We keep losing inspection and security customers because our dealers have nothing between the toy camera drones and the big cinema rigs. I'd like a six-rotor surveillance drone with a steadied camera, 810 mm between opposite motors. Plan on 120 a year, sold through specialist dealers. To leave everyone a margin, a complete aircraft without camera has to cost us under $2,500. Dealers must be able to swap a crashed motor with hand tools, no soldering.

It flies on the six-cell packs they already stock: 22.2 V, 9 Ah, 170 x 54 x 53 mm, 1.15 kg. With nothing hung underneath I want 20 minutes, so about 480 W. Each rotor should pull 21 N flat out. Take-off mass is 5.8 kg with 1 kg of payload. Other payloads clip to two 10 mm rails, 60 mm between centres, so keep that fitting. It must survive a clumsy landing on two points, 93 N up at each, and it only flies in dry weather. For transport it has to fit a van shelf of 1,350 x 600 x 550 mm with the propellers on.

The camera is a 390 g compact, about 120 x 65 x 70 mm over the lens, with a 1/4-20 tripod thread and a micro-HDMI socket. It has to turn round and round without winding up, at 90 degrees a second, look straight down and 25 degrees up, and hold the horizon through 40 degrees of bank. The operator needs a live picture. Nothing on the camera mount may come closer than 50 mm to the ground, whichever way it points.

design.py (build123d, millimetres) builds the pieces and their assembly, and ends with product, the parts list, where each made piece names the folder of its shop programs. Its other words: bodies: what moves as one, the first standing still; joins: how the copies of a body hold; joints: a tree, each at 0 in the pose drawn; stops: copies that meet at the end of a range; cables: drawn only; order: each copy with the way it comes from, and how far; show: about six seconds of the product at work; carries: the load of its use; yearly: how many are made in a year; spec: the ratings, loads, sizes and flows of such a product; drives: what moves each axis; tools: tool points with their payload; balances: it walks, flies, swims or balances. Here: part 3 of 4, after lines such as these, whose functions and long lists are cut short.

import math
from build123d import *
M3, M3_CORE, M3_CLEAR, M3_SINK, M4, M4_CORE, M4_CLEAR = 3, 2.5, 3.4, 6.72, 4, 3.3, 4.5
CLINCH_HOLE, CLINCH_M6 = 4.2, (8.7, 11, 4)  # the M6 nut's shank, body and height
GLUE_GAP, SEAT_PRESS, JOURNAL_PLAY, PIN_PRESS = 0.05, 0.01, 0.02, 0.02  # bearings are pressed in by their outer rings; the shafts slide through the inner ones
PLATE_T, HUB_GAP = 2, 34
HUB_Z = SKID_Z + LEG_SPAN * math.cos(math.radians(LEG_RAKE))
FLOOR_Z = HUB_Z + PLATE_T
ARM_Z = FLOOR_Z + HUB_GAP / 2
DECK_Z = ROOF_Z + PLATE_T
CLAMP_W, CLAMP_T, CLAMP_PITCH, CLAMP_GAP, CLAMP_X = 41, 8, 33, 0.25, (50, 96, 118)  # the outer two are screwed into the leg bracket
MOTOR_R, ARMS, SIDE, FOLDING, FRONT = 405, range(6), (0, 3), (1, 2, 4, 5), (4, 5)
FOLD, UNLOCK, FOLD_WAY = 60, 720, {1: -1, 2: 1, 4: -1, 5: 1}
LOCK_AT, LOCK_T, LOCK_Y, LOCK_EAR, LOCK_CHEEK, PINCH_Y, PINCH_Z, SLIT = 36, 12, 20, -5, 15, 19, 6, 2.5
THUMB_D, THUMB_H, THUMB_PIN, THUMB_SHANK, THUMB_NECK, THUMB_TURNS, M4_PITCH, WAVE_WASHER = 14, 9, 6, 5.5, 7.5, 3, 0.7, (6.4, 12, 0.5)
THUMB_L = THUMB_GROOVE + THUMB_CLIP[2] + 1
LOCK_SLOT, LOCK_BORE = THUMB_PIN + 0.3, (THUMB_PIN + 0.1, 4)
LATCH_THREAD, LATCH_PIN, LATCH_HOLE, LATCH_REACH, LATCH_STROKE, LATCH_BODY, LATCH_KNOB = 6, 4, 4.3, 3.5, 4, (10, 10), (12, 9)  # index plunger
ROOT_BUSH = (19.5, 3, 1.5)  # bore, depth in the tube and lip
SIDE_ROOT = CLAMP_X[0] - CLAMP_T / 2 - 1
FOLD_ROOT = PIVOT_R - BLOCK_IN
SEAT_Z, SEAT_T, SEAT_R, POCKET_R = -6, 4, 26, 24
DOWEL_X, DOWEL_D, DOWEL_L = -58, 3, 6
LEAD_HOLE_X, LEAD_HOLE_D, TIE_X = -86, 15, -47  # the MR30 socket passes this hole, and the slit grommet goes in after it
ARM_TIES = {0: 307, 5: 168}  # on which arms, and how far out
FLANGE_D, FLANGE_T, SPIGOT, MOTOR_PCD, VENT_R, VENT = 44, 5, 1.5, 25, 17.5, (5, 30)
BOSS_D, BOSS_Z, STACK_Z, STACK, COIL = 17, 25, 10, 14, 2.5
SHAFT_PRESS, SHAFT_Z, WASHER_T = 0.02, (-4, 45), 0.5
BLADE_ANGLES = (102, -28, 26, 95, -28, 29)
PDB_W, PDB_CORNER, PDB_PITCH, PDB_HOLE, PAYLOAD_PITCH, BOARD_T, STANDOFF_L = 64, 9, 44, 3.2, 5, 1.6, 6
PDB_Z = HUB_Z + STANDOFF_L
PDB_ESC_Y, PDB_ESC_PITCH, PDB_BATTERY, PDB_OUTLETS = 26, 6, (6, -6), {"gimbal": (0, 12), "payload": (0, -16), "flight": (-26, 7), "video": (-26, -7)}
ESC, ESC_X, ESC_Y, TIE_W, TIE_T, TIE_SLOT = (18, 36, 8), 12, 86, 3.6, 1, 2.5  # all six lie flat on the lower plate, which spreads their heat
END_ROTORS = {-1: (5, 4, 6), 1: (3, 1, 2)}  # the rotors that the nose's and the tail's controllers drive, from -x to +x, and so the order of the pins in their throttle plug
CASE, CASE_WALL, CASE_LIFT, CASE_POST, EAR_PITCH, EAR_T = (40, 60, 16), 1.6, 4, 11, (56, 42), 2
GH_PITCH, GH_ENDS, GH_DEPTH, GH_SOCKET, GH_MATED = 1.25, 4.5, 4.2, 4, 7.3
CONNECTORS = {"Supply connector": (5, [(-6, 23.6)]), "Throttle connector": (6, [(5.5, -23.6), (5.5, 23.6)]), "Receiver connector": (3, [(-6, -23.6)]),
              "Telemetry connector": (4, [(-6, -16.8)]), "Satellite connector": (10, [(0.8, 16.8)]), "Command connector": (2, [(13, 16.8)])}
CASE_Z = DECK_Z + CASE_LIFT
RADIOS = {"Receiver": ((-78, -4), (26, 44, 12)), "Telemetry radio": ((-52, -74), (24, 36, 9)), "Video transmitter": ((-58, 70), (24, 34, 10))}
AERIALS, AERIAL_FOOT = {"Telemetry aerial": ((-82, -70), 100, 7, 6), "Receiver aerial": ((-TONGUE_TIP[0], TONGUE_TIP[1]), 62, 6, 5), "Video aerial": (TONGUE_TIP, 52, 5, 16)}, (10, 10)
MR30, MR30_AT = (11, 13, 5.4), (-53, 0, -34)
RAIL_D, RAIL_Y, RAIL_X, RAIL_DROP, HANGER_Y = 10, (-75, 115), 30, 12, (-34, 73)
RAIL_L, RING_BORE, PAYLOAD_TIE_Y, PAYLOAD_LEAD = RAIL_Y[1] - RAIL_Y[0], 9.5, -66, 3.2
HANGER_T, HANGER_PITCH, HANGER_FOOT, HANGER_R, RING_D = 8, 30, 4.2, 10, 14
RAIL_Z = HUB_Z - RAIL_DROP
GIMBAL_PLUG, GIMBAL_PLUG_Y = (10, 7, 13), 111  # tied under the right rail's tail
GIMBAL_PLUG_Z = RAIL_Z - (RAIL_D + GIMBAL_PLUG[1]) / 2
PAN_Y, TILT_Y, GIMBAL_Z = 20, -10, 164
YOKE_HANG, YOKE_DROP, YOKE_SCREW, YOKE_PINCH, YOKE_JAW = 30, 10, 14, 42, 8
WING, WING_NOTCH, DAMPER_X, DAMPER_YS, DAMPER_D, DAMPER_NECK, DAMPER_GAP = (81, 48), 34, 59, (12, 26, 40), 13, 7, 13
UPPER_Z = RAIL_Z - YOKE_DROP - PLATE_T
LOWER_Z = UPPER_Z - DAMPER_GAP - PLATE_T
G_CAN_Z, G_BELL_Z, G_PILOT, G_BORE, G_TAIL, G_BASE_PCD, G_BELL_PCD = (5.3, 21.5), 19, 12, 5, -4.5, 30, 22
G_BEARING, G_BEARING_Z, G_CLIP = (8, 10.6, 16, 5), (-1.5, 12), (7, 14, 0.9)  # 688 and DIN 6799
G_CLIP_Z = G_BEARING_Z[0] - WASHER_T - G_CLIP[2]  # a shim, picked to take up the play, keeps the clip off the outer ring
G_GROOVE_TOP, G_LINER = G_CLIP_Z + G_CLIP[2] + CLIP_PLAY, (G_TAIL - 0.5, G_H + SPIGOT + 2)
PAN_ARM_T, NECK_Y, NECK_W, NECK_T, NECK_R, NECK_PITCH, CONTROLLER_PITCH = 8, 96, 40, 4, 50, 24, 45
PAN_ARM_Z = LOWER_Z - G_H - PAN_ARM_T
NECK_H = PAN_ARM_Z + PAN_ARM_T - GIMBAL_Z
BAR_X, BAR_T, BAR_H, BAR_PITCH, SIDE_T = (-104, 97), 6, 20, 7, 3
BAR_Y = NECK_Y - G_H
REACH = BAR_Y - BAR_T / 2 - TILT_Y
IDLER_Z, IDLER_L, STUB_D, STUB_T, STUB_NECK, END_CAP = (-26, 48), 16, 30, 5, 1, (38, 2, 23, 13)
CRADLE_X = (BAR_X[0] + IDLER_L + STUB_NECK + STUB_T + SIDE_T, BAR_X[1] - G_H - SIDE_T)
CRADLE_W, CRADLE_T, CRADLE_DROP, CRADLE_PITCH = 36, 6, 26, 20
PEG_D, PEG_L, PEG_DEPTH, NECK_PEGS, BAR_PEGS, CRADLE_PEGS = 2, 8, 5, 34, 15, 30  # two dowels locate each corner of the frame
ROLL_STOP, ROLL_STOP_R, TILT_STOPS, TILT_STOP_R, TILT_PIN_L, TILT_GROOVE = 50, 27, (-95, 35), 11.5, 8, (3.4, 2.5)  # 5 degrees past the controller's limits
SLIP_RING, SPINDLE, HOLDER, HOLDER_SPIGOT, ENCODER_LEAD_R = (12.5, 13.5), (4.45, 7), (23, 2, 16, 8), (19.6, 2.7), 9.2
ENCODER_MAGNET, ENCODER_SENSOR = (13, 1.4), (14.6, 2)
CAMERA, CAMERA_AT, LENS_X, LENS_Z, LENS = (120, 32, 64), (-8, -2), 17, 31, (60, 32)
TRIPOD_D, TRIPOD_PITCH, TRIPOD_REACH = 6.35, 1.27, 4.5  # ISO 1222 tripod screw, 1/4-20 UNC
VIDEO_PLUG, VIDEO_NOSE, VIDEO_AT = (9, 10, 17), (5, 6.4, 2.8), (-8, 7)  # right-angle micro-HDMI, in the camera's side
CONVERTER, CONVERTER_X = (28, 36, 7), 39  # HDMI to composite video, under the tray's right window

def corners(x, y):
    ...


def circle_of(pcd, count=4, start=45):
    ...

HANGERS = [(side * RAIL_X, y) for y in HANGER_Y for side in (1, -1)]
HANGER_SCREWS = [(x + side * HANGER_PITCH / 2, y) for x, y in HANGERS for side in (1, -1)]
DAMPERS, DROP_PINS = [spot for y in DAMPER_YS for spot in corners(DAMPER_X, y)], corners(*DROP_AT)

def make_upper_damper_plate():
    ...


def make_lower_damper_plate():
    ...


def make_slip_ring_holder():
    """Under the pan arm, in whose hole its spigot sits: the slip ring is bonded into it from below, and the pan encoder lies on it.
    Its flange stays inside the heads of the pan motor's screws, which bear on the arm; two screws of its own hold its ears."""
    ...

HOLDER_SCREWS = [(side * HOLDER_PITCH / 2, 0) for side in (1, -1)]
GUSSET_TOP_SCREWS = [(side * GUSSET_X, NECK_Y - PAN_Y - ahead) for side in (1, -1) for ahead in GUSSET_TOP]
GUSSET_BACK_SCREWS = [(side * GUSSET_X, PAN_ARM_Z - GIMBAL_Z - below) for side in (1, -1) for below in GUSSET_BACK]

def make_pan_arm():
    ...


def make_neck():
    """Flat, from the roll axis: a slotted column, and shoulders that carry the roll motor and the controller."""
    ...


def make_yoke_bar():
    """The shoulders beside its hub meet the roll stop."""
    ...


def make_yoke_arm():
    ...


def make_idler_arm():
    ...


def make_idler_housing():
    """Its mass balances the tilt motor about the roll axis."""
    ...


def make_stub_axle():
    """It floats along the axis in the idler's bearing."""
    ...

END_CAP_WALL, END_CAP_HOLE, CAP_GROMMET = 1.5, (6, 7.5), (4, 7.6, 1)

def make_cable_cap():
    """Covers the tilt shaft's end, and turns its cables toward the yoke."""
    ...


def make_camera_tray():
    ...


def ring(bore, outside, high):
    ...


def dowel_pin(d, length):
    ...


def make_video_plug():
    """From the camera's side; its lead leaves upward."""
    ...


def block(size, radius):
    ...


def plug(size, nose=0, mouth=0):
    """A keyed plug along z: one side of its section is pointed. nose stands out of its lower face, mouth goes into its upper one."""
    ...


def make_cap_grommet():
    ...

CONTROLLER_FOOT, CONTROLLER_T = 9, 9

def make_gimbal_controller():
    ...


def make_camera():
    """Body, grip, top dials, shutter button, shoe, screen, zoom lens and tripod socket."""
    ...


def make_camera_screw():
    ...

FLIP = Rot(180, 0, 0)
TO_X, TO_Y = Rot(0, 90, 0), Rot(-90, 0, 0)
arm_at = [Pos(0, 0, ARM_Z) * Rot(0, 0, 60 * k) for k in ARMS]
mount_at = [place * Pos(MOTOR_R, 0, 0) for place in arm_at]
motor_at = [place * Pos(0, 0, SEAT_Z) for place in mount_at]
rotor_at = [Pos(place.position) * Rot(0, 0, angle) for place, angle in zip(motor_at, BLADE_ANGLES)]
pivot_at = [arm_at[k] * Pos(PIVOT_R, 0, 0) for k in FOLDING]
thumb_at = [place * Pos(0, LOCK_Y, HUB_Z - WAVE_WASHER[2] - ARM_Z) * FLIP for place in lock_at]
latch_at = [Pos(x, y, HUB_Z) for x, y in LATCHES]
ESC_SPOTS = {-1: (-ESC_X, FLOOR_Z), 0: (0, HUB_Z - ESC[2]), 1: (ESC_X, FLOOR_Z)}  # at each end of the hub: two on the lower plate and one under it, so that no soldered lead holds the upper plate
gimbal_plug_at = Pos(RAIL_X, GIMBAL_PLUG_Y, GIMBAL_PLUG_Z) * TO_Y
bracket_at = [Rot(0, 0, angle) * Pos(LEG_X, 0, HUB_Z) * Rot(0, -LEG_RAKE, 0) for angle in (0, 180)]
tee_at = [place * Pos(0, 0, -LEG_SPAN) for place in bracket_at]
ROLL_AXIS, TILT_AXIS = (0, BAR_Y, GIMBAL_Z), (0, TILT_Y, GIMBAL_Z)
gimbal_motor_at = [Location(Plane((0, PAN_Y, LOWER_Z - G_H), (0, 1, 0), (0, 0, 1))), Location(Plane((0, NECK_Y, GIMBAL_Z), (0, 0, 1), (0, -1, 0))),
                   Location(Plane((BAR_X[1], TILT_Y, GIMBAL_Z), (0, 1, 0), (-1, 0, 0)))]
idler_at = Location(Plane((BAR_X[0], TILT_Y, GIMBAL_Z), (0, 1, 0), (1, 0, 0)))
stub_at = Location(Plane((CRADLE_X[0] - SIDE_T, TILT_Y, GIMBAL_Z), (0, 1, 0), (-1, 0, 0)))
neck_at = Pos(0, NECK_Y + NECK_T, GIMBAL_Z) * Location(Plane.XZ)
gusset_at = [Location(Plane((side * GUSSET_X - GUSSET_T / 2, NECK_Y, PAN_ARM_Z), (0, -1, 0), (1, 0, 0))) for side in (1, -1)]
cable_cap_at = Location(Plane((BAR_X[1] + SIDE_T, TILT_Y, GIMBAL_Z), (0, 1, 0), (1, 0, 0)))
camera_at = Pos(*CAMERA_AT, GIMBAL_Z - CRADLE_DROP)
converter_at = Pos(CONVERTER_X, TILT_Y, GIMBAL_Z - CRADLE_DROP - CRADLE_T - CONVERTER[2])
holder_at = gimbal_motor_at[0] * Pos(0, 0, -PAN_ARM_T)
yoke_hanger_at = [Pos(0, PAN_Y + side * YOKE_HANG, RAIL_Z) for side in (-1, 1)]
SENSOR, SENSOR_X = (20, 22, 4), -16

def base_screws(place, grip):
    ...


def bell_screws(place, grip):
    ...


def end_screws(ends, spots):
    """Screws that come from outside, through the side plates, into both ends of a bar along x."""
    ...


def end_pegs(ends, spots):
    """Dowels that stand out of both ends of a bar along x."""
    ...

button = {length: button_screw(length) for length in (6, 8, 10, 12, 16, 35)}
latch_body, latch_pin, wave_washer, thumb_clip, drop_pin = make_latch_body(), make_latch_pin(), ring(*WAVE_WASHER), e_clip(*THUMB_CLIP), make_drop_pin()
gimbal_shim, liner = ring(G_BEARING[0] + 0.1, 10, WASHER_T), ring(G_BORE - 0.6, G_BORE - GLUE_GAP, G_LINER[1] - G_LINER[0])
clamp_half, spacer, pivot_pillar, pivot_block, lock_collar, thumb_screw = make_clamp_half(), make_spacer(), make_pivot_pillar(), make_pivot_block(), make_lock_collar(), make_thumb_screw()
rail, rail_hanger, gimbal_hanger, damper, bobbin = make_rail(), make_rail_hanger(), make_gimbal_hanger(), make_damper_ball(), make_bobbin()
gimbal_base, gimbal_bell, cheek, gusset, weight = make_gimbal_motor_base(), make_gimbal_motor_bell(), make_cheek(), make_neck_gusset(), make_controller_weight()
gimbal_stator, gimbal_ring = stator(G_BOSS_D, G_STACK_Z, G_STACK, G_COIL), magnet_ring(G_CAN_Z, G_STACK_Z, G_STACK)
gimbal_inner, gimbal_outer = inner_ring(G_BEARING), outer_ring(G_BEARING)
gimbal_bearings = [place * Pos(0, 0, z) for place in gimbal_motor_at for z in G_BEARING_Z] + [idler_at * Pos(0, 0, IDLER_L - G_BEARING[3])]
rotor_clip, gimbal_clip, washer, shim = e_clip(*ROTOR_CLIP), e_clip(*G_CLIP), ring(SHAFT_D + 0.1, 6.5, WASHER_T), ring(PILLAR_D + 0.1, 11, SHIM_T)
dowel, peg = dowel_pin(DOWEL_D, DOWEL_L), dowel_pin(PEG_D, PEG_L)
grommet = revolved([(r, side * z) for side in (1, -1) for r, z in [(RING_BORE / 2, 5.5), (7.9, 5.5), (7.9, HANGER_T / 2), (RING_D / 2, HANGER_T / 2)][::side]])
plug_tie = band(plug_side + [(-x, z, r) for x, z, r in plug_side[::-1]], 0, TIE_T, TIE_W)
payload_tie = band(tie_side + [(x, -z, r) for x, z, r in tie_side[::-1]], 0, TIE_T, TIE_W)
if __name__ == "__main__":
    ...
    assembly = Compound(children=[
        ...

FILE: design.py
        *[Pos(x, y, RAIL_Z) * rail_hanger for x, y in HANGERS],  # Rail hanger
        *[Pos(x, y, HUB_Z - HANGER_FOOT) * FLIP * button[6] for x, y in HANGER_SCREWS],  # Hanger screw
        *[Pos(x, y, RAIL_Z) * TO_Y * grommet for x, y in HANGERS],  # Rail ring
        *[Pos(side * RAIL_X, RAIL_Y[0], RAIL_Z) * TO_Y * rail for side in (1, -1)],  # Rail
        Pos(-RAIL_X, PAYLOAD_TIE_Y, RAIL_Z) * payload_tie,  # Payload lead tie-1
        gimbal_plug_at * Pos(0, 0, -GIMBAL_PLUG[2]) * plug(GIMBAL_PLUG, mouth=6),  # Gimbal socket-1
        gimbal_plug_at * plug(GIMBAL_PLUG, nose=6),  # Gimbal plug-1
        Pos(RAIL_X, GIMBAL_PLUG_Y - GIMBAL_PLUG[2] / 2, RAIL_Z) * plug_tie,  # Gimbal socket tie-1
        *[place * gimbal_hanger for place in yoke_hanger_at],  # Gimbal hanger
        *[place * Pos(side * YOKE_PINCH, 0, -YOKE_DROP) * FLIP * button[16] for place in yoke_hanger_at for side in (1, -1)],  # Rail clamp screw
        Pos(0, PAN_Y, UPPER_Z) * make_upper_damper_plate(),  # Upper damper plate-1
        *[Pos(x, PAN_Y + y, UPPER_Z) * FLIP * button[8] for x, y in corners(YOKE_SCREW, YOKE_HANG)],  # Damper plate screw
        *[Pos(x, PAN_Y + y, UPPER_Z - DAMPER_GAP / 2) * damper for x, y in DAMPERS],  # Damper ball
        Pos(0, PAN_Y, LOWER_Z) * make_lower_damper_plate(),  # Lower damper plate-1
        *[Pos(x, PAN_Y + y, UPPER_Z) * drop_pin for x, y in DROP_PINS],  # Drop pin
        *[Pos(x, PAN_Y + y, UPPER_Z + PLATE_T) * button[8] for x, y in DROP_PINS],  # Drop pin screw
        *[place * gimbal_base for place in gimbal_motor_at],  # Gimbal motor base
        *[place * gimbal_stator for place in gimbal_motor_at],  # Gimbal stator
        *[place * gimbal_bell for place in gimbal_motor_at],  # Gimbal motor bell
        *[place * gimbal_ring for place in gimbal_motor_at],  # Gimbal magnet ring
        *[place * gimbal_outer for place in gimbal_bearings],  # Gimbal bearing outer ring
        *[place * gimbal_inner for place in gimbal_bearings],  # Gimbal bearing inner ring
        *[place * Pos(0, 0, G_BEARING_Z[0] - WASHER_T) * gimbal_shim for place in gimbal_motor_at],  # Gimbal shim
        *[place * Pos(0, 0, G_LINER[0]) * liner for place in gimbal_motor_at],  # Shaft liner
        *[place * Pos(0, 0, G_CLIP_Z) * gimbal_clip for place in gimbal_motor_at],  # Gimbal clip
        *[place * button[6] for place in bell_screws(gimbal_motor_at[0], PLATE_T)],  # Pan bell screw
        Pos(0, PAN_Y, PAN_ARM_Z) * make_pan_arm(),  # Pan arm-1
        gimbal_motor_at[0] * Pos(0, 0, G_TAIL) * ring(G_BEARING[0] + GLUE_GAP, *ENCODER_MAGNET),  # Encoder magnet-1
        holder_at * Pos(0, 0, HOLDER_SPIGOT[1]) * ring(ENCODER_SENSOR[0], HOLDER_SPIGOT[0], ENCODER_SENSOR[1]),  # Encoder sensor-1
        holder_at * make_slip_ring_holder(),  # Slip ring holder-1
        holder_at * FLIP * ring(SPINDLE[0] + 0.1, *SLIP_RING),  # Slip ring case-1
        holder_at * Pos(0, 0, -SLIP_RING[1]) * dowel_pin(SPINDLE[0], SLIP_RING[1] + SPINDLE[1]),  # Slip ring spindle-1
        *[Pos(x, PAN_Y + y, PAN_ARM_Z - HOLDER[1]) * FLIP * button[6] for x, y in HOLDER_SCREWS],  # Holder screw
        *[place * button[12] for place in base_screws(gimbal_motor_at[0], PAN_ARM_T)],  # Pan base screw
        *[Pos(side * NECK_PEGS / 2, NECK_Y - PEG_DEPTH, PAN_ARM_Z + PAN_ARM_T / 2) * TO_Y * peg for side in (1, -1)],  # Neck dowel
        neck_at * make_neck(),  # Neck-1

        *[neck_at * Pos(side * NECK_PITCH / 2, NECK_H - PAN_ARM_T / 2, 0) * FLIP * button[10] for side in (1, -1)],  # Neck screw
        *[place * gusset for place in gusset_at],  # Neck gusset
        *[Pos(x, PAN_Y + y, PAN_ARM_Z + PAN_ARM_T) * button[16] for x, y in GUSSET_TOP_SCREWS],  # Gusset top screw
        *[neck_at * Pos(x, y, 0) * FLIP * button[10] for x, y in GUSSET_BACK_SCREWS],  # Gusset back screw
        *[place * button[8] for place in base_screws(gimbal_motor_at[1], NECK_T)],  # Roll base screw
        neck_at * Pos(0, -ROLL_STOP_R, NECK_T) * spacer,  # Roll stop-1
        neck_at * Pos(0, -ROLL_STOP_R, 0) * FLIP * button[10],  # Roll stop screw-1
        neck_at * FLIP * make_gimbal_controller(),  # Gimbal controller-1
        *[neck_at * Pos(x, y, NECK_T) * button[10] for x, y in corners(CONTROLLER_PITCH / 2, CONTROLLER_PITCH / 2)],  # Gimbal controller screw
        Pos(ROLL_AXIS) * Location(Plane.XZ) * make_yoke_bar(),  # Yoke bar-1
        *[place * button[10] for place in bell_screws(gimbal_motor_at[1], BAR_T)],  # Roll bell screw
        Pos(BAR_X[0] - SIDE_T, TILT_Y, GIMBAL_Z) * Location(Plane.YZ) * make_idler_arm(),  # Idler arm-1
        Pos(BAR_X[1], TILT_Y, GIMBAL_Z) * Location(Plane.YZ) * make_yoke_arm(),  # Yoke arm-1
        *[place * button[10] for place in end_screws(BAR_X, [(TILT_Y + REACH, GIMBAL_Z + side * BAR_PITCH / 2) for side in (1, -1)])],  # Yoke screw
        *[place * peg for place in end_pegs(BAR_X, [(TILT_Y + REACH, GIMBAL_Z + side * BAR_PEGS / 2) for side in (1, -1)])],  # Yoke dowel
        cable_cap_at * make_cable_cap(),  # Cable cap-1
        cable_cap_at * Pos(0, 0, END_CAP_HOLE[1]) * Rot(0, -90, 0) * make_cap_grommet(),  # Cap grommet-1
        *[place * button[10] for place in base_screws(gimbal_motor_at[2], SIDE_T + END_CAP[1])],  # Tilt base screw
        idler_at * make_idler_housing(),  # Idler housing-1
        *[place * button[8] for place in base_screws(idler_at, SIDE_T)],  # Idler screw
        stub_at * make_stub_axle(),  # Stub axle-1
        stub_at * Pos(TILT_STOP_R, 0, 0) * dowel_pin(DOWEL_D, TILT_PIN_L),  # Tilt stop-1
        *[Pos(x, TILT_Y, GIMBAL_Z) * Location(Plane.YZ) * cheek for x in (CRADLE_X[0] - SIDE_T, CRADLE_X[1])],  # Cheek
        *[place * button[8] for place in [stub_at * Pos(x, y, -SIDE_T) * FLIP for x, y in circle_of(G_BELL_PCD)] + bell_screws(gimbal_motor_at[2], SIDE_T)],  # Cheek screw
        Pos(0, TILT_Y, GIMBAL_Z - CRADLE_DROP - CRADLE_T) * make_camera_tray(),  # Camera tray-1
        *[place * button[10] for place in end_screws(CRADLE_X, [(TILT_Y + side * CRADLE_PITCH / 2, GIMBAL_Z - CRADLE_DROP - CRADLE_T / 2) for side in (1, -1)])],  # Cradle screw
        *[place * peg for place in end_pegs(CRADLE_X, [(TILT_Y + side * CRADLE_PEGS / 2, GIMBAL_Z - CRADLE_DROP - CRADLE_T / 2) for side in (1, -1)])],  # Cradle dowel
        Pos(SENSOR_X, TILT_Y, GIMBAL_Z - CRADLE_DROP - CRADLE_T) * FLIP * block(SENSOR, 0.8),  # Camera sensor-1
        converter_at * block(CONVERTER, 1),  # Video converter-1
        camera_at * make_camera(),  # Camera-1
        camera_at * Pos(CAMERA[0] / 2, *VIDEO_AT) * make_video_plug(),  # Video plug-1
        camera_at * Pos(LENS_X, 0, -CRADLE_T) * FLIP * make_camera_screw(),  # Camera screw-1
    ])


# ---------------------------------------------------------------- the product

def copies(piece, count, first=1):
    return [f"{piece}-{first + i}" for i in range(count)]


def share(piece, index, per=1):
    """The copies of a piece that belong to the unit of that index."""
    return copies(piece, per, index * per + 1)


def one(piece, index=0):
    return f"{piece}-{index + 1}"


def spot(place, point=(0, 0, 0)):
    return [round(v, 3) for v in (place * Pos(*point)).position]


def heading(place, way):
    return [round(v, 5) for v in ((place * Pos(*way)).position - place.position).normalized()]


HERE, UP, DOWN = Location(), (0, 0, 1), (0, 0, -1)
PLUS_X, MINUS_X, PLUS_Y, MINUS_Y = (1, 0, 0), (-1, 0, 0), (0, 1, 0), (0, -1, 0)
tube_of = [one("Side arm", SIDE.index(k)) if k in SIDE else one("Folding arm", FOLDING.index(k)) for k in ARMS]
mount_of = [one("Front motor mount", FRONT.index(k)) if k in FRONT else one("Motor mount", k) for k in ARMS]
caps_of = [share("Front mount cap", FRONT.index(k), 2) if k in FRONT else share("Mount cap", k, 2) for k in ARMS]
prop_of = [one("Clockwise propeller" if k % 2 else "Anticlockwise propeller", k // 2) for k in ARMS]
body_of = ["frame" if k in SIDE else f"arm {k + 1}" for k in ARMS]

BLACK, ORANGE, CARBON = "black anodised", "#d9701e anodised", "#34363a anodised"
AL, AL7 = "aluminium 6061-T6", "aluminium 7075-T6"
ROTOR_MOTOR = "frameless brushless motor 4114, 24 slots, 22 magnets, 320 rpm/V, 22.2 V 20 A 450 W"
LATCH = "spring index plunger M6, hardened pin 4, stroke 4, 3 to 12 N"
SLIP_RING_UNIT = "capsule slip ring 12.5 mm, 8 ways of 2 A, with leads"
PAN_ENCODER = "absolute magnetic ring encoder, 8 mm bore, 5 V 0.1 W"
GIMBAL_MOTOR = "frameless brushless gimbal motor 4108, 24 slots, 22 magnets, 12 V 8 W"


def made(material, finish, *names, folder=None):
    return {name: {"folder": folder or name.lower().replace(" ", "_"), "material": material, "finish": finish} for name in names}


def stock(bought, *names):
    return {name: {"bought": bought, "finish": "blackened steel"} for name in names}


def unit(bought, finish, material, grams, **more):
    return {"bought": bought, "finish": finish, "material": material, "grams": grams, **more}


def thread(d, pitch, start, end, male=False):
    return {"male": male, "d": d, "pitch": pitch, "from": list(start), "to": list(end)}


pieces = {
    **made(AL, CARBON, "Lower plate", "Upper plate", "Skid sleeve", "Rail", "Battery tray", "Upper damper plate", "Lower damper plate"),
    **made("carbon fibre", "#34363a plastic", "Side arm", "Folding arm", "Leg"),
    **made(AL, "#6a6c70 anodised", "Skid", "Idler arm", "Idler housing", "Cable cap"),
    **made(AL, BLACK, "Spacer", "Clamp half", "Pivot block", "Lock collar", "Motor mount", "Mount cap", "Motor base", "Propeller cap", "Leg bracket", "Skid collar", "Mast foot", "Mast head",
           "Rail hanger", "Gimbal hanger", "Gimbal motor base", "Pan arm", "Neck", "Neck gusset", "Yoke bar", "Yoke arm", "Cheek", "Camera tray", "Drop pin"),
    **made(AL, BLACK, "Roll stop", folder="spacer"),
    **made(AL7, BLACK, "Motor bell", "Gimbal motor bell", "Stub axle"),
    **made(AL7, CARBON, "Mast"),
    **made(AL, ORANGE, "Front motor mount", folder="motor_mount"),
    **made(AL, ORANGE, "Front mount cap", folder="mount_cap"),
    **made("stainless steel 303", "stainless steel", "Pivot pillar", "Thumb screw"),
    **made("stainless steel 420", "stainless steel", "Motor shaft"),
    **made("PA6-GF30", "#8d9098 plastic", "Anticlockwise propeller", "Clockwise propeller"),
    **made("PA12", "black plastic", "Tee", "Slip ring holder"),
    **made("PA12", "#efe3cf plastic", "Controller case", "Controller lid"),
    **made("brass C360", "brass", "Controller weight"),
    **made("rubber EPDM", "black rubber", "Skid cap"),
    **made("foam", "black foam", "Battery pad"),
    **made("FR4", "green", "Power board", "Flight board"),
    **stock("ISO7380 M3x6", "Board screw", "Hanger screw", "Pan bell screw", "Aerial screw", "Holder screw"),
    **stock("ISO7380 M3x8", "Pillar screw", "Motor screw", "Damper plate screw", "Roll base screw", "Idler screw", "Cheek screw", "Drop pin screw"),
    **stock("ISO7380 M3x10", "Roll stop screw", "Neck screw", "Gimbal controller screw", "Roll bell screw", "Yoke screw", "Tilt base screw", "Cradle screw", "Gusset back screw"),
    **stock("ISO7380 M3x12", "Pan base screw"),
    **stock("ISO7380 M3x16", "Rail clamp screw", "Gusset top screw"),
    **stock("ISO7380 M3x35", "Leg bolt"),
    **stock("ISO7380 M4x10", "Mast screw"),
    **stock("ISO10642 M3x8", "Tray screw"),
    **stock("ISO4762 M3x12", "Collar screw"),
    **stock("ISO4762 M3x16", "Cap screw", "Propeller screw"),
    **stock("ISO4762 M3x40", "Inner clamp screw", "Bracket screw", "Tee bolt"),
    **stock("ISO4762 M3x45", "Outer clamp screw"),
    **stock("ISO10511 M3", "Leg nut", "Tee bolt nut"),
    **stock("TAPPING 2.2x16", "Lid screw"),
    "Clinch nut": {"bought": "CLINCH M3"},
    "Board standoff": {"bought": "STANDOFF M3x6"},
    "Hanger standoff": {"bought": "STANDOFF M3x6"},
    "Tray standoff": {"bought": "STANDOFF M3x6"},
    "Dowel": {"bought": "ISO2338 3x6"},
    "Arm dowel": {"bought": "ISO2338 3x6"},
    **{name: {"bought": "ISO2338 2x8"} for name in ("Neck dowel", "Yoke dowel", "Cradle dowel")},
    "Tilt stop": {"bought": "ISO2338 3x8"},
    "Latch nut": {"bought": "CLINCH M6"},
    "Thumb washer": {"bought": "DIN137 M6"},
    "Thumb clip": {"bought": "DIN6799 2.3"},
    "Latch body": unit(LATCH, "blackened steel", "steel", 5, threads=[thread(LATCH_THREAD, 1, (0, 0, -CLINCH_M6[2]), (0, 0, 1), True)]),
    "Latch pin": unit(LATCH, "black plastic", "steel", 3),
    "Motor bearing outer ring": {"bought": "BEARING 624"},
    "Motor bearing inner ring": {"bought": "BEARING 624"},
    "Gimbal bearing outer ring": {"bought": "BEARING 688"},
    "Gimbal bearing inner ring": {"bought": "BEARING 688"},
    "Motor clip": {"bought": "DIN6799 3.2"},
    "Gimbal clip": {"bought": "DIN6799 7"},
    "Motor washer": unit("brass shim washer 4.1 x 6.5 x 0.5", "brass", "brass", 0.1),
    "Gimbal shim": unit("steel shim washer 8.1 x 10 x 0.5", "stainless steel", "stainless steel", 0.1),
    "Pivot washer": unit("nylon shim washer 6.1 x 11 x 0.5", "white plastic", "PA6", 0.04),
    "Propeller bush": unit("steel spacer sleeve 3.1 x 4.5 x 6", "stainless steel", "stainless steel", 0.4),
    "Root bush": unit("rubber edge bush for 25 x 1 tube", "black rubber", "rubber EPDM", 0.7),
    "Motor stator": unit(ROTOR_MOTOR, "copper", "steel", 70),
    "Motor magnet ring": unit(ROTOR_MOTOR, "blackened steel", "steel", 36),
    "Gimbal stator": unit(GIMBAL_MOTOR, "copper", "steel", 42),
    "Gimbal magnet ring": unit(GIMBAL_MOTOR, "blackened steel", "steel", 24),
    "Speed controller": unit("brushless speed controller 40 A, 6S, sleeved", "black plastic", "FR4", 26),
    "Motor plug": unit("MR30 three-pole plug 30 A", "#2f4f8f plastic", "PA6", 1.5),
    "Motor socket": unit("MR30 three-pole socket 30 A", "#2f4f8f plastic", "PA6", 1.5),
    "Lead sleeve": unit("silicone sleeving 10 x 0.5, 12 long", "black rubber", "silicone", 0.2),
    "Lead grommet": unit("slit rubber grommet 10 x 15 x 1", "black rubber", "rubber EPDM", 0.5),
    "Cap grommet": unit("rubber grommet 4 x 6 x 1.5", "black rubber", "rubber EPDM", 0.1),
    "Shaft liner": unit("silicone sleeving 4.4 x 0.3, 33.5 long", "black rubber", "silicone", 0.2),
    "Payload lead tie": unit("cable tie 3.6 x 100", "black plastic", "PA6", 0.3, flexible=True),
    "Lead tie": unit("cable tie 3.6 x 150", "black plastic", "PA6", 0.6, flexible=True),
    "Controller tie": unit("cable tie 3.6 x 150", "black plastic", "PA6", 0.6, flexible=True),
    "Gimbal socket tie": unit("cable tie 3.6 x 100", "black plastic", "PA6", 0.3, flexible=True),
    "Arm tie": unit("cable tie 3.6 x 100", "black plastic", "PA6", 0.4, flexible=True),
    "Battery lead tie": unit("cable tie 3.6 x 100", "black plastic", "PA6", 0.3, flexible=True),
    "Battery": unit("lithium polymer battery 6S 22.2 V 9000 mAh 25C, with balance lead, protection and thermistor", "#17181b plastic", "lithium polymer", 1150),
    "Battery strap": unit("hook-and-loop strap 20 x 300", "black fabric", "fabric", 6, flexible=True),
    "Battery plug": unit("keyed two-pole anti-spark plug 180 A, 8 mm contacts", "#e2b84a plastic", "PA6", 16),
    "Power socket": unit("keyed two-pole anti-spark socket 180 A, 8 mm contacts", "#e2b84a plastic", "PA6", 15),
    "Balance plug": unit("JST XH seven-pole plug", "white plastic", "PA6", 1),
    "Gimbal plug": unit("keyed, latching eight-pole plug 3 A", "black plastic", "PA6", 1.5),
    "Gimbal socket": unit("keyed, latching eight-pole socket 3 A", "black plastic", "PA6", 1.5),
    "Video plug": unit("right-angle micro-HDMI plug on a shielded 20-way ribbon", "black plastic", "PA6", 2),
    "Video converter": unit("HDMI to composite video converter, cased, 12 V 1.5 W", "black plastic", "ABS", 12),
    **{name: unit(f"JST GH {poles}-pole socket with its latching plug, 1 A", "#26272a plastic", "PA6", round(0.1 * poles, 1)) for name, (poles, _) in CONNECTORS.items()},
    **{name: unit(f"{kind} with screw-on foot and coaxial lead", "black plastic", "ABS", grams, threads=[thread(M3, 0.5, (0, 0, 0), (0, 0, -6))])
       for name, kind, grams in zip(AERIALS, ("whip aerial 915 MHz", "sleeve dipole aerial 2.4 GHz", "circular aerial 5.8 GHz"), (9, 5, 8))},
    "Slip ring case": unit(SLIP_RING_UNIT, "black plastic", "ABS", 5),
    "Slip ring spindle": unit(SLIP_RING_UNIT, "black plastic", "ABS", 2),
    "Encoder magnet": unit(PAN_ENCODER, "blackened steel", "steel", 0.7),
    "Encoder sensor": unit(PAN_ENCODER, "green", "FR4", 0.7),
    "Payload plug": unit("XT60 socket 60 A", "#e2c24a plastic", "PA6", 4),
    "Controller damper": unit("hollow damper ball for flight controllers 12 x 14, wall 0.7, 30 Shore A, 0.6 N/mm", "#e08a35 rubber", "silicone", 0.6),
    "Satellite antenna": unit("satellite receiver and I2C compass with safety switch, status lamp and buzzer, ten-core lead, 5 V 0.5 W", "white plastic", "ABS", 32),
    "Receiver": unit("radio control receiver 2.4 GHz 5 V 0.3 W", "black plastic", "ABS", 15),
    "Telemetry radio": unit("telemetry radio 915 MHz 5 V 0.5 W", "black plastic", "ABS", 16),
    "Video transmitter": unit("composite video transmitter 5.8 GHz 12 V 3 W", "aluminium", "aluminium", 22),
    "Rail ring": unit("rubber grommet 9.5 x 14 x 8", "black rubber", "rubber EPDM", 1),
    "Damper ball": unit("gimbal damper ball 13 mm, firm grade, 300 g rating", "black rubber", "silicone", 1.6),
    "Gimbal controller": unit("three-axis brushless gimbal controller 12 V 1.5 A an axis, cased", "black plastic", "ABS", 28,
                              threads=[thread(M3, 0.5, (x, y, 0), (x, y, 8)) for x, y in corners(CONTROLLER_PITCH / 2, CONTROLLER_PITCH / 2)]),
    "Camera sensor": unit("inertial sensor for the gimbal 5 V 0.05 W", "black plastic", "ABS", 3),
    "Camera": unit("compact camera with zoom lens, its own battery and HDMI output", "#1d1e20 plastic", "PC", 390, threads=[thread(TRIPOD_D, TRIPOD_PITCH, (LENS_X, 0, 0), (LENS_X, 0, 7))]),
    "Camera screw": unit("camera thumb screw 1/4-20 x 10.5", "stainless steel", "stainless steel", 9, threads=[thread(TRIPOD_D, TRIPOD_PITCH, (0, 0, 0), (0, 0, -CRADLE_T - TRIPOD_REACH), True)]),
}
pieces["Thumb screw"]["threads"] = [thread(M4, M4_PITCH, (0, 0, -THUMB_NECK), (0, 0, -THUMB_L), True)]
pieces["Lock collar"]["threads"] = [thread(M4, M4_PITCH, (0, LOCK_Y, LOCK_BORE[1] + 0.6 - HUB_GAP / 2), (0, LOCK_Y, LOCK_EAR))]


def gimbal_fixed(i):
    return [one("Gimbal motor base", i), one("Gimbal stator", i), *share("Gimbal bearing outer ring", i, 2)]


def gimbal_turning(i):
    return [one("Gimbal motor bell", i), one("Gimbal magnet ring", i), one("Gimbal shim", i), one("Gimbal clip", i), one("Shaft liner", i), *share("Gimbal bearing inner ring", i, 2)]


# The pan motor hangs by its bell, so that its windings turn with the gimbal's controller.
bodies = {"frame": ["Lower plate-1"]}
for i, k in enumerate(FOLDING):
    bodies[body_of[k]] = [tube_of[k], mount_of[k], *caps_of[k], *share("Cap screw", k, 4), *share("Motor screw", k, 4), *share("Motor bearing outer ring", k, 2),
                          *[one(piece, k) for piece in ("Dowel", "Motor base", "Motor stator", "Motor plug", "Motor socket", "Lead sleeve", "Lead grommet", "Lead tie", "Root bush")],
                          *[one(piece, i) for piece in ("Pivot block", "Lock collar", "Collar screw")]]
    bodies[f"thumb screw {k + 1}"] = [one("Thumb screw", i), one("Thumb clip", i), one("Thumb washer", i)]
    bodies[f"latch pin {k + 1}"] = [one("Latch pin", i)]
for i, k in enumerate(ARM_TIES):
    bodies[body_of[k]].append(one("Arm tie", i))
for k in ARMS:
    bodies[f"rotor {k + 1}"] = [prop_of[k], *share("Motor bearing inner ring", k, 2), *share("Propeller screw", k, 2), *share("Propeller bush", k, 2),
                                *[one(piece, k) for piece in ("Motor bell", "Motor magnet ring", "Motor shaft", "Motor washer", "Motor clip", "Propeller cap")]]
bodies["neck"] = [*gimbal_fixed(0), *gimbal_fixed(1), "Pan arm-1", "Neck-1", "Gimbal controller-1", *copies("Pan base screw", 4), *copies("Neck screw", 2), *copies("Roll base screw", 4),
                  *copies("Gimbal controller screw", 4), *copies("Neck dowel", 2), "Roll stop-1", "Roll stop screw-1", "Slip ring holder-1", "Slip ring case-1", "Encoder sensor-1",
                  *copies("Holder screw", 2), *copies("Neck gusset", 2), *copies("Gusset top screw", 4), *copies("Gusset back screw", 4)]
bodies["yoke"] = [*gimbal_turning(1), *gimbal_fixed(2), "Yoke bar-1", "Yoke arm-1", "Idler arm-1", "Cable cap-1", "Cap grommet-1", "Idler housing-1", "Gimbal bearing outer ring-7", *copies("Roll bell screw", 4),
                  *copies("Yoke screw", 4), *copies("Tilt base screw", 4), *copies("Idler screw", 4), *copies("Yoke dowel", 4)]
bodies["cradle"] = [*gimbal_turning(2), "Stub axle-1", "Gimbal bearing inner ring-7", *copies("Cheek", 2), *copies("Cheek screw", 8), "Camera tray-1", *copies("Cradle screw", 4), "Camera sensor-1",
                    "Camera-1", "Camera screw-1", "Video plug-1", "Video converter-1", "Tilt stop-1", *copies("Cradle dowel", 4)]

# "glue" under radios, antenna, sensor, converter and pad is double-sided tape, and under the speed controllers heat-conducting tape
# "press" between plug and socket is the grip of their sprung contacts, and in a plate it is a self-clinching shank
# The motors' shafts slide in with medium retaining compound, so that no pressing force crosses the balls and no ring creeps; the idler's stub goes in dry, and floats
# The battery's plugs and socket and the payload plug hang on their leads, which are tied to the hub.
joins = [["Gimbal bearing outer ring-7", "Idler housing-1", "press"], ["Tilt stop-1", "Stub axle-1", "press"], ["Battery plug-1", "Power socket-1", "press"],
         ["Mast-1", "Mast foot-1", "glue"], ["Mast-1", "Mast head-1", "glue"], ["Satellite antenna-1", "Mast head-1", "glue"], ["Battery pad-1", "Battery tray-1", "glue"],
         ["Camera sensor-1", "Camera tray-1", "glue"], ["Battery lead tie-1", "Upper plate-1", "tie"], ["Payload lead tie-1", "Rail-2", "tie"], ["Cap grommet-1", "Cable cap-1", "snap"]]
joins += [[one(radio), "Upper plate-1", "glue"] for radio in RADIOS]
joins += [["Gimbal plug-1", "Gimbal socket-1", "press"], ["Gimbal socket tie-1", "Rail-1", "tie"], ["Gimbal socket tie-1", "Gimbal socket-1", "tie"], ["Video plug-1", "Camera-1", "press"],
          ["Slip ring case-1", "Slip ring holder-1", "glue"], ["Slip ring spindle-1", "Shaft liner-1", "press"], ["Encoder sensor-1", "Slip ring holder-1", "glue"], ["Encoder magnet-1", "Gimbal motor bell-1", "glue"]]
connectors = [copy for name, (_, spots) in CONNECTORS.items() for copy in copies(name, len(spots))]
joins += [[copy, "Flight board-1", "solder"] for copy in connectors]
joins += [[pin, bar, "press"] for kind, count, bar in (("Neck", 2, "Pan arm-1"), ("Yoke", 4, "Yoke bar-1"), ("Cradle", 4, "Camera tray-1")) for pin in copies(f"{kind} dowel", count)]
under_controllers = [one("Speed controller", i) for i in (1, 4)]
inner_controllers = [copy for copy in copies("Speed controller", 6) if copy not in under_controllers]
joins += [[copy, "Lower plate-1", "glue"] for copy in copies("Speed controller", 6)]
joins += [[ball, held, "snap"] for ball in copies("Controller damper", 4) for held in ("Upper plate-1", "Controller case-1")]
joins += [[copy, "Controller case-1", "glue"] for copy in copies("Controller weight", 2)] + [["Video converter-1", "Camera tray-1", "glue"]]
joins += [[strap, held, "tie"] for strap in copies("Battery strap", 2) for held in ("Battery-1", "Battery tray-1")]
joins += [[insert, "Lower plate-1", "press"] for insert in copies("Clinch nut", 4) + copies("Latch nut", 4) + copies("Board standoff", 4) + copies("Hanger standoff", 8)]
joins += [[one("Arm dowel", i), one("Clamp half", len(CLAMP_X) * i), "press"] for i in range(2)]
joins += [[one("Arm tie", i), tube_of[k], "tie"] for i, k in enumerate(ARM_TIES)]
joins += [[tie, "Lower plate-1", "tie"] for tie in copies("Controller tie", 2)]
joins += [[insert, "Upper plate-1", "press"] for insert in copies("Tray standoff", 4)]
joins += [[ball, plate, "snap"] for ball in copies("Damper ball", len(DAMPERS)) for plate in ("Upper damper plate-1", "Lower damper plate-1")]
joins += [[hanger, rail, "clamp"] for hanger in copies("Gimbal hanger", 2) for rail in copies("Rail", 2)]
for k in ARMS:
    joins += [[one("Motor stator", k), one("Motor base", k), "glue"], [one("Motor magnet ring", k), one("Motor bell", k), "glue"], [one("Motor shaft", k), one("Motor bell", k), "press"],
              [one("Motor clip", k), one("Motor shaft", k), "snap"], [one("Dowel", k), mount_of[k], "press"], [one("Motor plug", k), one("Motor socket", k), "press"],
              [one("Lead tie", k), mount_of[k], "tie"], [one("Lead tie", k), one("Motor plug", k), "tie"], [one("Lead sleeve", k), one("Motor base", k), "press"],
              [one("Lead grommet", k), tube_of[k], "snap"], [one("Root bush", k), tube_of[k], "press"]]
    joins += [[race, one("Motor base", k), "press"] for race in share("Motor bearing outer ring", k, 2)]
    joins += [[race, one("Motor shaft", k), "glue"] for race in share("Motor bearing inner ring", k, 2)]
    joins += [[bush, prop_of[k], "glue"] for bush in share("Propeller bush", k, 2)]
    joins += [[cap, tube_of[k], "clamp"] for cap in caps_of[k]]
for i, k in enumerate(FOLDING):
    joins += [[one("Pivot block", i), tube_of[k], "glue"], [one("Lock collar", i), tube_of[k], "clamp"], [one("Thumb clip", i), one("Thumb screw", i), "snap"]]
for i in range(2):
    joins += [[one("Tee", i), one("Skid sleeve", i), "glue"], [one("Tee", i), one("Leg", i), "glue"]]
for i in range(4):
    joins += [[one("Skid collar", i), one("Skid sleeve", i // 2), "glue"],
              [one("Skid collar", i), one("Skid", i // 2), "glue"], [one("Skid cap", i), one("Skid", i // 2), "press"], [one("Rail ring", i), one("Rail hanger", i), "snap"],
              [one("Rail ring", i), one("Rail", i % 2), "press"]]
for i in range(3):
    joins += [[one("Gimbal stator", i), one("Gimbal motor base", i), "glue"], [one("Gimbal magnet ring", i), one("Gimbal motor bell", i), "glue"], [one("Gimbal clip", i), one("Gimbal motor bell", i), "snap"],
              [one("Shaft liner", i), one("Gimbal motor bell", i), "glue"]]
    joins += [[race, one("Gimbal motor base", i), "press"] for race in share("Gimbal bearing outer ring", i, 2)]
    joins += [[race, one("Gimbal motor bell", i), "glue"] for race in share("Gimbal bearing inner ring", i, 2)]


def in_line(k):
    """How far rotor k turns to lay its blades along its arm."""
    return ((60 * k - BLADE_ANGLES[k] + 90) % 180 - 90) * (-1) ** k


# Pan turns all round on its slip ring. The controller keeps roll within 45 degrees and tilt from -90 to 30, short of their stops.
joints = [{"name": "pan", "type": "hinge", "on": "frame", "moves": "neck", "at": [0, PAN_Y, LOWER_Z], "axis": UP},
          {"name": "roll", "type": "hinge", "on": "neck", "moves": "yoke", "at": ROLL_AXIS, "axis": PLUS_Y, "range": [-ROLL_STOP, ROLL_STOP]},
          {"name": "tilt", "type": "hinge", "on": "yoke", "moves": "cradle", "at": TILT_AXIS, "axis": MINUS_X, "range": list(TILT_STOPS)}]
stops = [{"joint": f"fold {k + 1}", "at": angle, "between": [one("Thumb screw", i), "Lower plate-1"]} for i, k in enumerate(FOLDING) for angle in (0, FOLD)]
stops += [{"joint": f"lock {k + 1}", "at": 360 * THUMB_TURNS, "between": [one("Thumb clip", i), one("Lock collar", i)]} for i, k in enumerate(FOLDING)]
stops += [{"joint": "roll", "at": angle, "between": ["Yoke bar-1", "Roll stop-1"]} for angle in (-ROLL_STOP, ROLL_STOP)]
stops += [{"joint": "tilt", "at": angle, "between": ["Tilt stop-1", "Idler housing-1"]} for angle in TILT_STOPS]
# An open arm is locked twice: by its sprung latch, whatever the thumb screw does, and by the screw's clamp, which takes out the play. Folding needs the screw loosened and the latch pulled.
for i, k in enumerate(FOLDING):
    beside = (k + FOLD_WAY[k]) % 6
    joints += [{"name": f"fold {k + 1}", "type": "hinge", "on": "frame", "moves": body_of[k], "at": spot(pivot_at[i]), "axis": [0, 0, FOLD_WAY[k]], "range": [0, FOLD],
                "holds_by": [one("Thumb washer", i), "Lower plate-1"], "after": {f"lock {k + 1}": UNLOCK, f"latch {k + 1}": LATCH_STROKE, f"rotor {k + 1}": in_line(k), f"rotor {beside + 1}": in_line(beside)}},
               {"name": f"lock {k + 1}", "type": "screw", "on": body_of[k], "moves": f"thumb screw {k + 1}", "at": spot(thumb_at[i]), "axis": DOWN, "pitch": M4_PITCH, "range": [0, 360 * THUMB_TURNS]},
               {"name": f"latch {k + 1}", "type": "slide", "on": "frame", "moves": f"latch pin {k + 1}", "at": spot(latch_at[i]), "axis": DOWN, "range": [0, LATCH_STROKE],
                "holds_by": [one("Latch pin", i), one("Latch body", i)]}]
joints += [{"name": f"rotor {k + 1}", "type": "hinge", "on": body_of[k], "moves": f"rotor {k + 1}", "at": spot(motor_at[k]), "axis": [0, 0, (-1) ** k]} for k in ARMS]

# Rotors: 0.030 N m an ampere, so 0.36 N m at 12 A and 0.6 at 20 A; 7,100 rpm unloaded at 22.2 V.
# The propeller takes 0.19 N m at 4,400 rpm in hover, and 0.39 N m for 21 N at 6,400 rpm.
# Gimbal: 0.25 N m an ampere, 0.6 A lasting and 1 A at most.
drives = [{"joint": f"rotor {k + 1}", "by": [one("Motor stator", k), one("Motor magnet ring", k)], "rated": 0.36, "peak": 0.6, "speed": 42600, "brake": False} for k in ARMS]
drives += [{"joint": joint, "by": [one("Gimbal stator", i), one("Gimbal magnet ring", i)], "rated": 0.15, "peak": 0.25, "speed": 90, "brake": False} for i, joint in enumerate(("pan", "roll", "tilt"))]


def put(names, way=None, travel=40, place=HERE, **more):
    step = {"put": [names] if isinstance(names, str) else list(names), **more}
    return {**step, "from": heading(place, way), "travel": travel} if way else step


def group(name, *steps):
    return {"group": name, "steps": list(steps)}


def bearing(kind, index):
    return [one(f"{kind} bearing outer ring", index), one(f"{kind} bearing inner ring", index)]


def arm_steps(k):
    n, i = k + 1, FOLDING.index(k) if k in FOLDING else None
    root = [put(one("Lock collar", i), MINUS_X, 70, arm_at[k]), put(one("Pivot block", i), MINUS_X, 40, arm_at[k])] if k in FOLDING else []
    return [group(f"bell {n}", put(one("Motor bell", k)), put(one("Motor shaft", k), UP, 50), put(one("Motor magnet ring", k), DOWN)),
            group(f"motor {n}", put(one("Motor base", k)), put(bearing("Motor", 2 * k), DOWN), put(bearing("Motor", 2 * k + 1), UP), put(one("Lead sleeve", k), DOWN), put(one("Motor stator", k), UP),
                  put(f"@bell {n}", UP), put(one("Motor washer", k), DOWN), put(one("Motor clip", k), MINUS_X, 30, rotor_at[k])),
            group(f"arm {n}", put(mount_of[k]), put(one("Dowel", k), DOWN), put(f"@motor {n}", UP), put(share("Motor screw", k, 4), DOWN), put(tube_of[k], UP, 60), put(caps_of[k], UP),
                  put(share("Cap screw", k, 4), UP), *root, put(one("Root bush", k), MINUS_X, 20, arm_at[k]), put(one("Motor plug", k), DOWN)),
            group(f"propeller {n}", put(prop_of[k]), put(share("Propeller bush", k, 2), UP, 20))]


def arm_lead_steps(k):
    """The controller's phase leads are drawn through the tube by their socket, and the arm is laid in."""
    return [put(f"@arm {k + 1}", UP, 80), put(one("Lead grommet", k), DOWN), put(one("Motor socket", k), MINUS_X, 30, arm_at[k]), put(one("Lead tie", k), in_place="tied")]


def leg_steps(i):
    place, ends = tee_at[i], list(zip((2 * i, 2 * i + 1), (PLUS_Y, MINUS_Y)))
    return [group(f"leg {i + 1}", put(one("Tee", i)), put(one("Skid sleeve", i), PLUS_Y, 160, place), *[put(one("Skid collar", e), way, 20, place) for e, way in ends], put(one("Skid", i), PLUS_Y, 400, place),
                  put(one("Leg", i), UP, 50, place), put(one("Tee bolt", i), PLUS_X, 50, place), put(one("Tee bolt nut", i), MINUS_X, 20, place), *[put(one("Skid cap", e), way, 40, place) for e, way in ends])]


def gimbal_motor_steps(i):
    place = gimbal_motor_at[i]
    return [group(f"gimbal bell {i + 1}", put(one("Gimbal motor bell", i)), put(one("Gimbal magnet ring", i), DOWN, 40, place), put(one("Shaft liner", i), UP, 40, place)),
            group(f"gimbal motor {i + 1}", put(one("Gimbal motor base", i)), put(bearing("Gimbal", 2 * i), DOWN, 20, place), put(bearing("Gimbal", 2 * i + 1), UP, 20, place),
                  put(one("Gimbal stator", i), UP, 30, place), put(f"@gimbal bell {i + 1}", UP, 40, place), put(one("Gimbal shim", i), DOWN, 20, place), put(one("Gimbal clip", i), MINUS_X, 35, place))]


order = [step for k in ARMS for step in arm_steps(k)] + [step for i in range(2) for step in leg_steps(i)] + [step for i in range(3) for step in gimbal_motor_steps(i)]
order += [group(f"rail hanger {i + 1}", put(one("Rail hanger", i)), put(one("Rail ring", i), PLUS_Y, 20)) for i in range(4)]
order += [
    group("cable cap", put("Cable cap-1"), put("Cap grommet-1", PLUS_Y)),
    group("left cheek", put("Stub axle-1"), put("Tilt stop-1", PLUS_X), put("Cheek-1", PLUS_X), put(copies("Cheek screw", 4), PLUS_X)),
    group("tray", put("Camera tray-1"), put(copies("Cradle dowel", 2), MINUS_X), put(copies("Cradle dowel", 2, 3), PLUS_X)),
    group("bar", put("Yoke bar-1"), put(copies("Yoke dowel", 2), MINUS_X), put(copies("Yoke dowel", 2, 3), PLUS_X)),
    group("slip ring", put("Slip ring holder-1"), put(["Slip ring case-1", "Slip ring spindle-1"], DOWN), put("Encoder sensor-1", UP)),
    group("flight board", put("Flight board-1"), put(connectors, UP)),
    group("idler", put("Idler housing-1"), put(bearing("Gimbal", 6), PLUS_X), put("Idler arm-1", MINUS_X), put(copies("Idler screw", 4), MINUS_X)),
    group("roll unit", put("@gimbal motor 2"), put("Neck-1", PLUS_Y), put(copies("Roll base screw", 4), PLUS_Y), put("Roll stop-1", MINUS_Y), put("Roll stop screw-1", PLUS_Y),
          put("Gimbal controller-1", PLUS_Y), put(copies("Gimbal controller screw", 4), MINUS_Y), put("@bar", MINUS_Y), put(copies("Roll bell screw", 4), MINUS_Y)),
    group("pan unit", put("@gimbal motor 1"), put("Encoder magnet-1", DOWN), put("Pan arm-1", DOWN), put(copies("Neck dowel", 2), PLUS_Y), put(copies("Pan base screw", 4), DOWN), put("@slip ring", DOWN),
          put(copies("Holder screw", 2), DOWN), put("Lower damper plate-1", UP), put(copies("Pan bell screw", 4), UP), put(copies("Damper ball", len(DAMPERS)), UP)),
    group("gimbal top", put("Upper damper plate-1"), put(copies("Gimbal hanger", 2), UP), put(copies("Damper plate screw", 4), DOWN), put(copies("Rail", 2), PLUS_Y, 140), put(copies("Rail clamp screw", 4), DOWN),
          *[put(f"@rail hanger {i + 1}", way, 60) for i, way in enumerate((MINUS_Y, MINUS_Y, PLUS_Y, PLUS_Y))]),
    group("gimbal", put("@gimbal motor 3"), put("Cheek-2", MINUS_X), put(copies("Cheek screw", 4, 5), MINUS_X), put("@tray", MINUS_X), put(copies("Cradle screw", 2, 3), PLUS_X),
          put("@left cheek", MINUS_X), put(copies("Cradle screw", 2), MINUS_X), put(["Camera sensor-1", "Video converter-1"], DOWN), put("Yoke arm-1", PLUS_X), put("@cable cap", PLUS_X), put(copies("Tilt base screw", 4), PLUS_X),
          put("@roll unit", path=[[-8, 0, 0], [0, 60, 0]]), put(copies("Yoke screw", 2, 3), PLUS_X), put("@idler", MINUS_X), put(copies("Yoke screw", 2), MINUS_X),
          put("@pan unit", path=[[0, -8, 0], [0, 0, 60]]), put(copies("Neck screw", 2), PLUS_Y), put("Neck gusset-1", path=[[0, -2, 0], [30, 0, 0]]), put("Neck gusset-2", path=[[0, -2, 0], [-30, 0, 0]]),
          put(copies("Gusset back screw", 4), PLUS_Y), put(copies("Gusset top screw", 4), UP), put("@gimbal top", UP), put(copies("Drop pin", 4), DOWN, 30), put(copies("Drop pin screw", 4), UP)),
    group("top deck", put("Upper plate-1"), put(copies("Tray standoff", 4), DOWN), put(copies("Controller damper", 4), UP), put("Mast foot-1", UP), put("Mast screw-1", DOWN)),
    group("case", put("Controller case-1"), put(copies("Controller weight", 2), UP)),
    put("Lower plate-1"), put(copies("Clinch nut", 4) + copies("Latch nut", 4) + copies("Board standoff", 4), DOWN), put(copies("Hanger standoff", 8), UP),
    put([one(aerial) for aerial in AERIALS], DOWN), put(copies("Aerial screw", 3), UP),
    put(["Power board-1", *inner_controllers], UP), put(under_controllers, DOWN), put(copies("Board screw", 4), UP), put(copies("Controller tie", 2), in_place="tied"),
    put(copies("Spacer", 4) + copies("Pivot pillar", 4), UP), put(copies("Pillar screw", 8), DOWN),
    put(copies("Clamp half", 6), UP), put(copies("Arm dowel", 2), UP), put(copies("Pivot washer", 4), UP), *[step for k in ARMS for step in arm_lead_steps(k)], put(copies("Clamp half", 6, 7), UP),
    put(copies("Leg bracket", 2), DOWN), put(copies("Bracket screw", 4), UP, 70), *[put([one("Latch body", i), one("Latch pin", i)], DOWN) for i in range(4)],
    *[step for i in range(4) for step in (group(f"thumb screw {i + 1}", put(one("Thumb screw", i)), put(one("Thumb washer", i), UP, 30)), put(f"@thumb screw {i + 1}", DOWN),
                                          put(one("Thumb clip", i), MINUS_X, 15, thumb_at[i]))],
    put(copies("Collar screw", 4), UP), put(copies("Pivot washer", 4, 5), UP),
    put("@top deck", UP), put(copies("Pillar screw", 8, 9), UP), put(copies("Inner clamp screw", 4) + copies("Outer clamp screw", 4), UP, 70),
    put(["Battery lead tie-1", *copies("Arm tie", len(ARM_TIES))], in_place="tied"),
    *[step for i, place in enumerate(bracket_at) for step in (put(f"@leg {i + 1}", DOWN, 50, place), put(one("Leg bolt", i), PLUS_Y, 50, place), put(one("Leg nut", i), MINUS_Y, 20, place))],
    put("@gimbal", DOWN), put(copies("Hanger screw", 8), DOWN), put("Payload lead tie-1", in_place="tied"), put("Gimbal socket-1", DOWN), put("Gimbal socket tie-1", in_place="tied"), put("Gimbal plug-1", PLUS_Y),
    put("Camera-1", MINUS_Y, 60), put("Camera screw-1", DOWN), put("Video plug-1", path=[[VIDEO_NOSE[0] + 0.2, 0, 0], [0, -50, 0]]),
    put("@case", UP), put("@flight board", UP), put("Controller lid-1", UP), put(copies("Lid screw", 4), UP), put([one(radio) for radio in RADIOS], UP),
    put("Mast-1", UP), put("Mast head-1", UP), put("Satellite antenna-1", UP), put("Battery tray-1", UP), put(copies("Tray screw", 4), UP), put("Battery pad-1", UP), put("Battery-1", UP, 100),
    put(copies("Battery strap", 2), in_place="wound"), put(["Payload plug-1", "Balance plug-1"], MINUS_Y), put("Power socket-1", MINUS_Y), put("Battery plug-1", UP),
    put([f"@propeller {k + 1}" for k in ARMS], UP), put(copies("Propeller cap", 6), UP), put(copies("Propeller screw", 12), UP),
]


def via(body, *stations, place=HERE):
    return [[body, spot(place, point), heading(place, way)] for point, way in stations]


def cable(d, colour, *runs):
    return {"d": d, "finish": f"{colour} rubber", "through": [station for run in runs for station in run]}


BLUE, RED, WINE, WHITE = "#2c4a86", "#c0283a", "#7a2f26", "#e4dcdc"
PDB_TOP, PLUG_Z, LID_Z = PDB_Z + BOARD_T, CASE_Z + CASE_POST + BOARD_T + GH_MATED, CASE_Z + CASE[2] + CASE_WALL
ESC_IN, ESC_OUT = ESC[1] / 2 - ESC_Y, -ESC[1] / 2 - ESC_Y

def header(name, index=0, aside=0):
    """Up out of a plug on the flight board."""
    x, y = CONNECTORS[f"{name} connector"][1][index]
    return via("frame", ((x + aside, y, PLUG_Z), UP))


def backward(run):
    return [[body, point, [-v for v in way]] for body, point, way in run[::-1]]


def phase_leads(k):
    """From motor k to its plug under the mount, and from the socket through the tube to its speed controller."""
    end = next(end for end, rotors in END_ROTORS.items() if k + 1 in rotors)
    half, slot = Rot(0, 0, 90 + 90 * end), end * (1 - END_ROTORS[end].index(k + 1))
    x, z, way = MR30_AT[0], MR30_AT[2], FOLD_WAY.get(k, 0)
    for j in (-1, 0, 1):
        yield cable(2.6, BLUE, via(body_of[k], ((-VENT_R, 2.8 * j, SEAT_Z + STACK_Z - COIL), DOWN), ((-VENT_R, 2.8 * j, -14), DOWN), ((-37, 3.5 * j, z), MINUS_X), ((x + MR30[0], 3.5 * j, z), MINUS_X), place=mount_at[k]))
        outer = via(body_of[k], ((x - MR30[0], 3.5 * j, z), MINUS_X), ((LEAD_HOLE_X + 12, 3.3 * j, z), MINUS_X), ((LEAD_HOLE_X, 2.65 * j, z + 12), UP), ((LEAD_HOLE_X, 2.65 * j, -8), UP),
                    ((LEAD_HOLE_X - 11, 2.8 * j, 3), MINUS_X), place=mount_at[k])
        inner = via(body_of[k], ((140, 7 * way, 3 * j), MINUS_X), (((FOLD_ROOT if way else SIDE_ROOT) - ROOT_BUSH[2], 7 * way, 3 * j), MINUS_X), place=arm_at[k])
        level = ESC_SPOTS[slot][1] + ESC[2] / 2
        through_window = [((-32, 0, ARM_Z + 3 * j), PLUS_X), ((0, -27, ARM_Z + 3 * j), MINUS_Y), ((0, -41 - 3 * j, FLOOR_Z + 5), DOWN), ((3.5 * j, -58, level - 0.5), MINUS_Y)]
        turn = [((slot * (7 + 2.8 * j), -54, level + 2), MINUS_Y)] if slot else through_window
        yield cable(2.6, BLUE, outer, inner, via("frame", *turn, ((slot * 10 + (slot or 1) * 3.5 * j, ESC_IN, level), MINUS_Y), place=half))


def controller_leads(side, slot):
    """Supply from the power board, over the controllers and round to the outer end; and the throttle signal from the flight board."""
    half, x, level = Rot(0, 0, 90 + 90 * side), ESC_SPOTS[slot][0], ESC_SPOTS[slot][1] + ESC[2] / 2
    run = FLOOR_Z + ESC[2] / 2 + 16
    for pole, colour in ((-1, RED), (1, "black")):
        pad, end = (2 * slot + pole / 2) * PDB_ESC_PITCH, x + 4 * pole
        throat = 7.4 * slot + 1.4 * pole if slot else pad
        yield cable(2.6, colour, via("frame", ((pad, -PDB_ESC_Y, PDB_TOP), UP), ((throat, -46, run), MINUS_Y), ((throat, -58, run), MINUS_Y), ((end, ESC_OUT, run), MINUS_Y),
                                     ((end, ESC_OUT - (run - level) / 2, (run + level) / 2), DOWN), ((end, ESC_OUT, level), PLUS_Y), place=half))
    lane, start = (-13, -8, 16)[slot + 1], -side * CONNECTORS["Throttle connector"][1][0][0] + 2.5 * slot
    yield cable(1.6, WHITE, header("Throttle", side > 0, -2.5 * side * slot),
                via("frame", ((start, -31, PLUG_Z + 7), MINUS_Y), ((lane, -75, DECK_Z + 8), (0, -1, -0.15)), ((lane, -106, DECK_Z + 4), (0, -1, -0.2)),
                    ((lane * (1.3 if slot else 1), -121 if slot else -125, (DECK_Z + level) / 2), DOWN), ((x, ESC_OUT - 5, level), PLUS_Y), ((x, ESC_OUT, level), PLUS_Y), place=half))


def behind_neck(x, z):
    """Back under the pan arm, through the neck's upper slot and down."""
    return via("neck", ((2 * x, PAN_Y + 30, PAN_ARM_Z - 20 + z), PLUS_Y), ((2 * x, NECK_Y + 1, PAN_ARM_Z - 15 + z), PLUS_Y), ((2 * x, NECK_Y + 12, PAN_ARM_Z - 27), DOWN))


def from_slip_ring(x):
    return via("neck", ((3 * x, PAN_Y + 3, PAN_ARM_Z - SLIP_RING[1]), DOWN), ((2 * x, PAN_Y + 10, PAN_ARM_Z - 21), PLUS_Y)) + behind_neck(x, 0)


def to_gimbal_socket(x):
    """Back under the hub, between the speed controller and the right rail hanger."""
    return via("frame", ((12 + 2.2 * x, 66, RAIL_Z + 1), (0.1, 1, -0.1)), ((18 + 2 * x, 84 - 2 * x, RAIL_Z - 5), (1, 1, -0.5)), ((RAIL_X + 3 * x, GIMBAL_PLUG_Y - GIMBAL_PLUG[2], GIMBAL_PLUG_Z), PLUS_Y))


def from_aerial(name, way):
    (x, y), *_ = AERIALS[name]
    return via("frame", ((x + way[0] * AERIAL_FOOT[0] / 2, y + way[1] * AERIAL_FOOT[0] / 2, HUB_Z - 6), way))


def up_the_side(end):
    """Through the side windows of both plates, inside the folded arm."""
    return via("frame", ((-86, 43 * end, HUB_Z - 8), (0, -end, 0)), ((-87, 33 * end, HUB_Z + 2), UP), ((-87, 33 * end, DECK_Z), UP))


def onto_controller(x):
    return via("neck", ((x, NECK_Y + NECK_T + CONTROLLER_FOOT + CONTROLLER_T / 2, GIMBAL_Z + CONTROLLER_PITCH / 2 + 3.5), DOWN))


def through_roll(x, z):
    """Along the yoke bar and back through the roll shaft."""
    return via("yoke", ((80, BAR_Y - 14, GIMBAL_Z + 2 * z), MINUS_X), ((9, BAR_Y - 16, GIMBAL_Z + z), MINUS_X), ((x, BAR_Y - BAR_T, GIMBAL_Z + z), PLUS_Y)) + via("neck", ((x, NECK_Y - G_TAIL, GIMBAL_Z + z), PLUS_Y))


def through_tilt(y, z):
    """Out through the tilt shaft and its cap, in a slack loop behind the motor, and in again through the yoke arm's slot."""
    x = BAR_X[1] + SIDE_T
    cap = x + END_CAP_HOLE[1] - y
    return via("cradle", ((CRADLE_X[1], TILT_Y + y, GIMBAL_Z + z), PLUS_X)) + via(
        "yoke", ((x + 2, TILT_Y + y, GIMBAL_Z + z), PLUS_X), ((cap, TILT_Y + 6.5, GIMBAL_Z + z), PLUS_Y), ((cap, TILT_Y + 14, GIMBAL_Z + z), PLUS_Y),
        ((x + 9 - y, TILT_Y + 23 - z, GIMBAL_Z + 12), UP), ((x + 4 + 4 * z, TILT_Y + 26, GIMBAL_Z + 30 - 6 * z), PLUS_Y), ((x + 8 - y, TILT_Y + 37 + z, GIMBAL_Z + 11), DOWN), ((x - 1.5, TILT_Y + 50 - y, GIMBAL_Z + z), (-1, 0.9, 0)))


def up_the_cradle(lane):
    """Round the tray's front edge, and up beside the camera."""
    return via("cradle", ((59 + 2 * lane, TILT_Y - 23, GIMBAL_Z - CRADLE_DROP), (0.2, 0, 1)), ((59 + 2 * lane, TILT_Y - 10, GIMBAL_Z - 4), (0.2, 1, 0.5)))


def from_converter(x):
    return via("cradle", ((x, -CONVERTER[1] / 2, CONVERTER[2] / 2), MINUS_Y), place=converter_at)


def behind_roll(x, z):
    return via("neck", ((x, NECK_Y + NECK_T + CONTROLLER_FOOT, GIMBAL_Z + z), PLUS_Y))


def outlet(name, z, way, aside=0):
    return via("frame", ((PDB_OUTLETS[name][0] + aside, PDB_OUTLETS[name][1], z), way))


def radio(name, end, aside=0):
    """Into the front (-1) or rear (1) end of a radio."""
    (x, y), size = RADIOS[name]
    return via("frame", ((x + aside, y + end * size[1] / 2, DECK_Z + size[2] / 2), (0, -end, 0)))
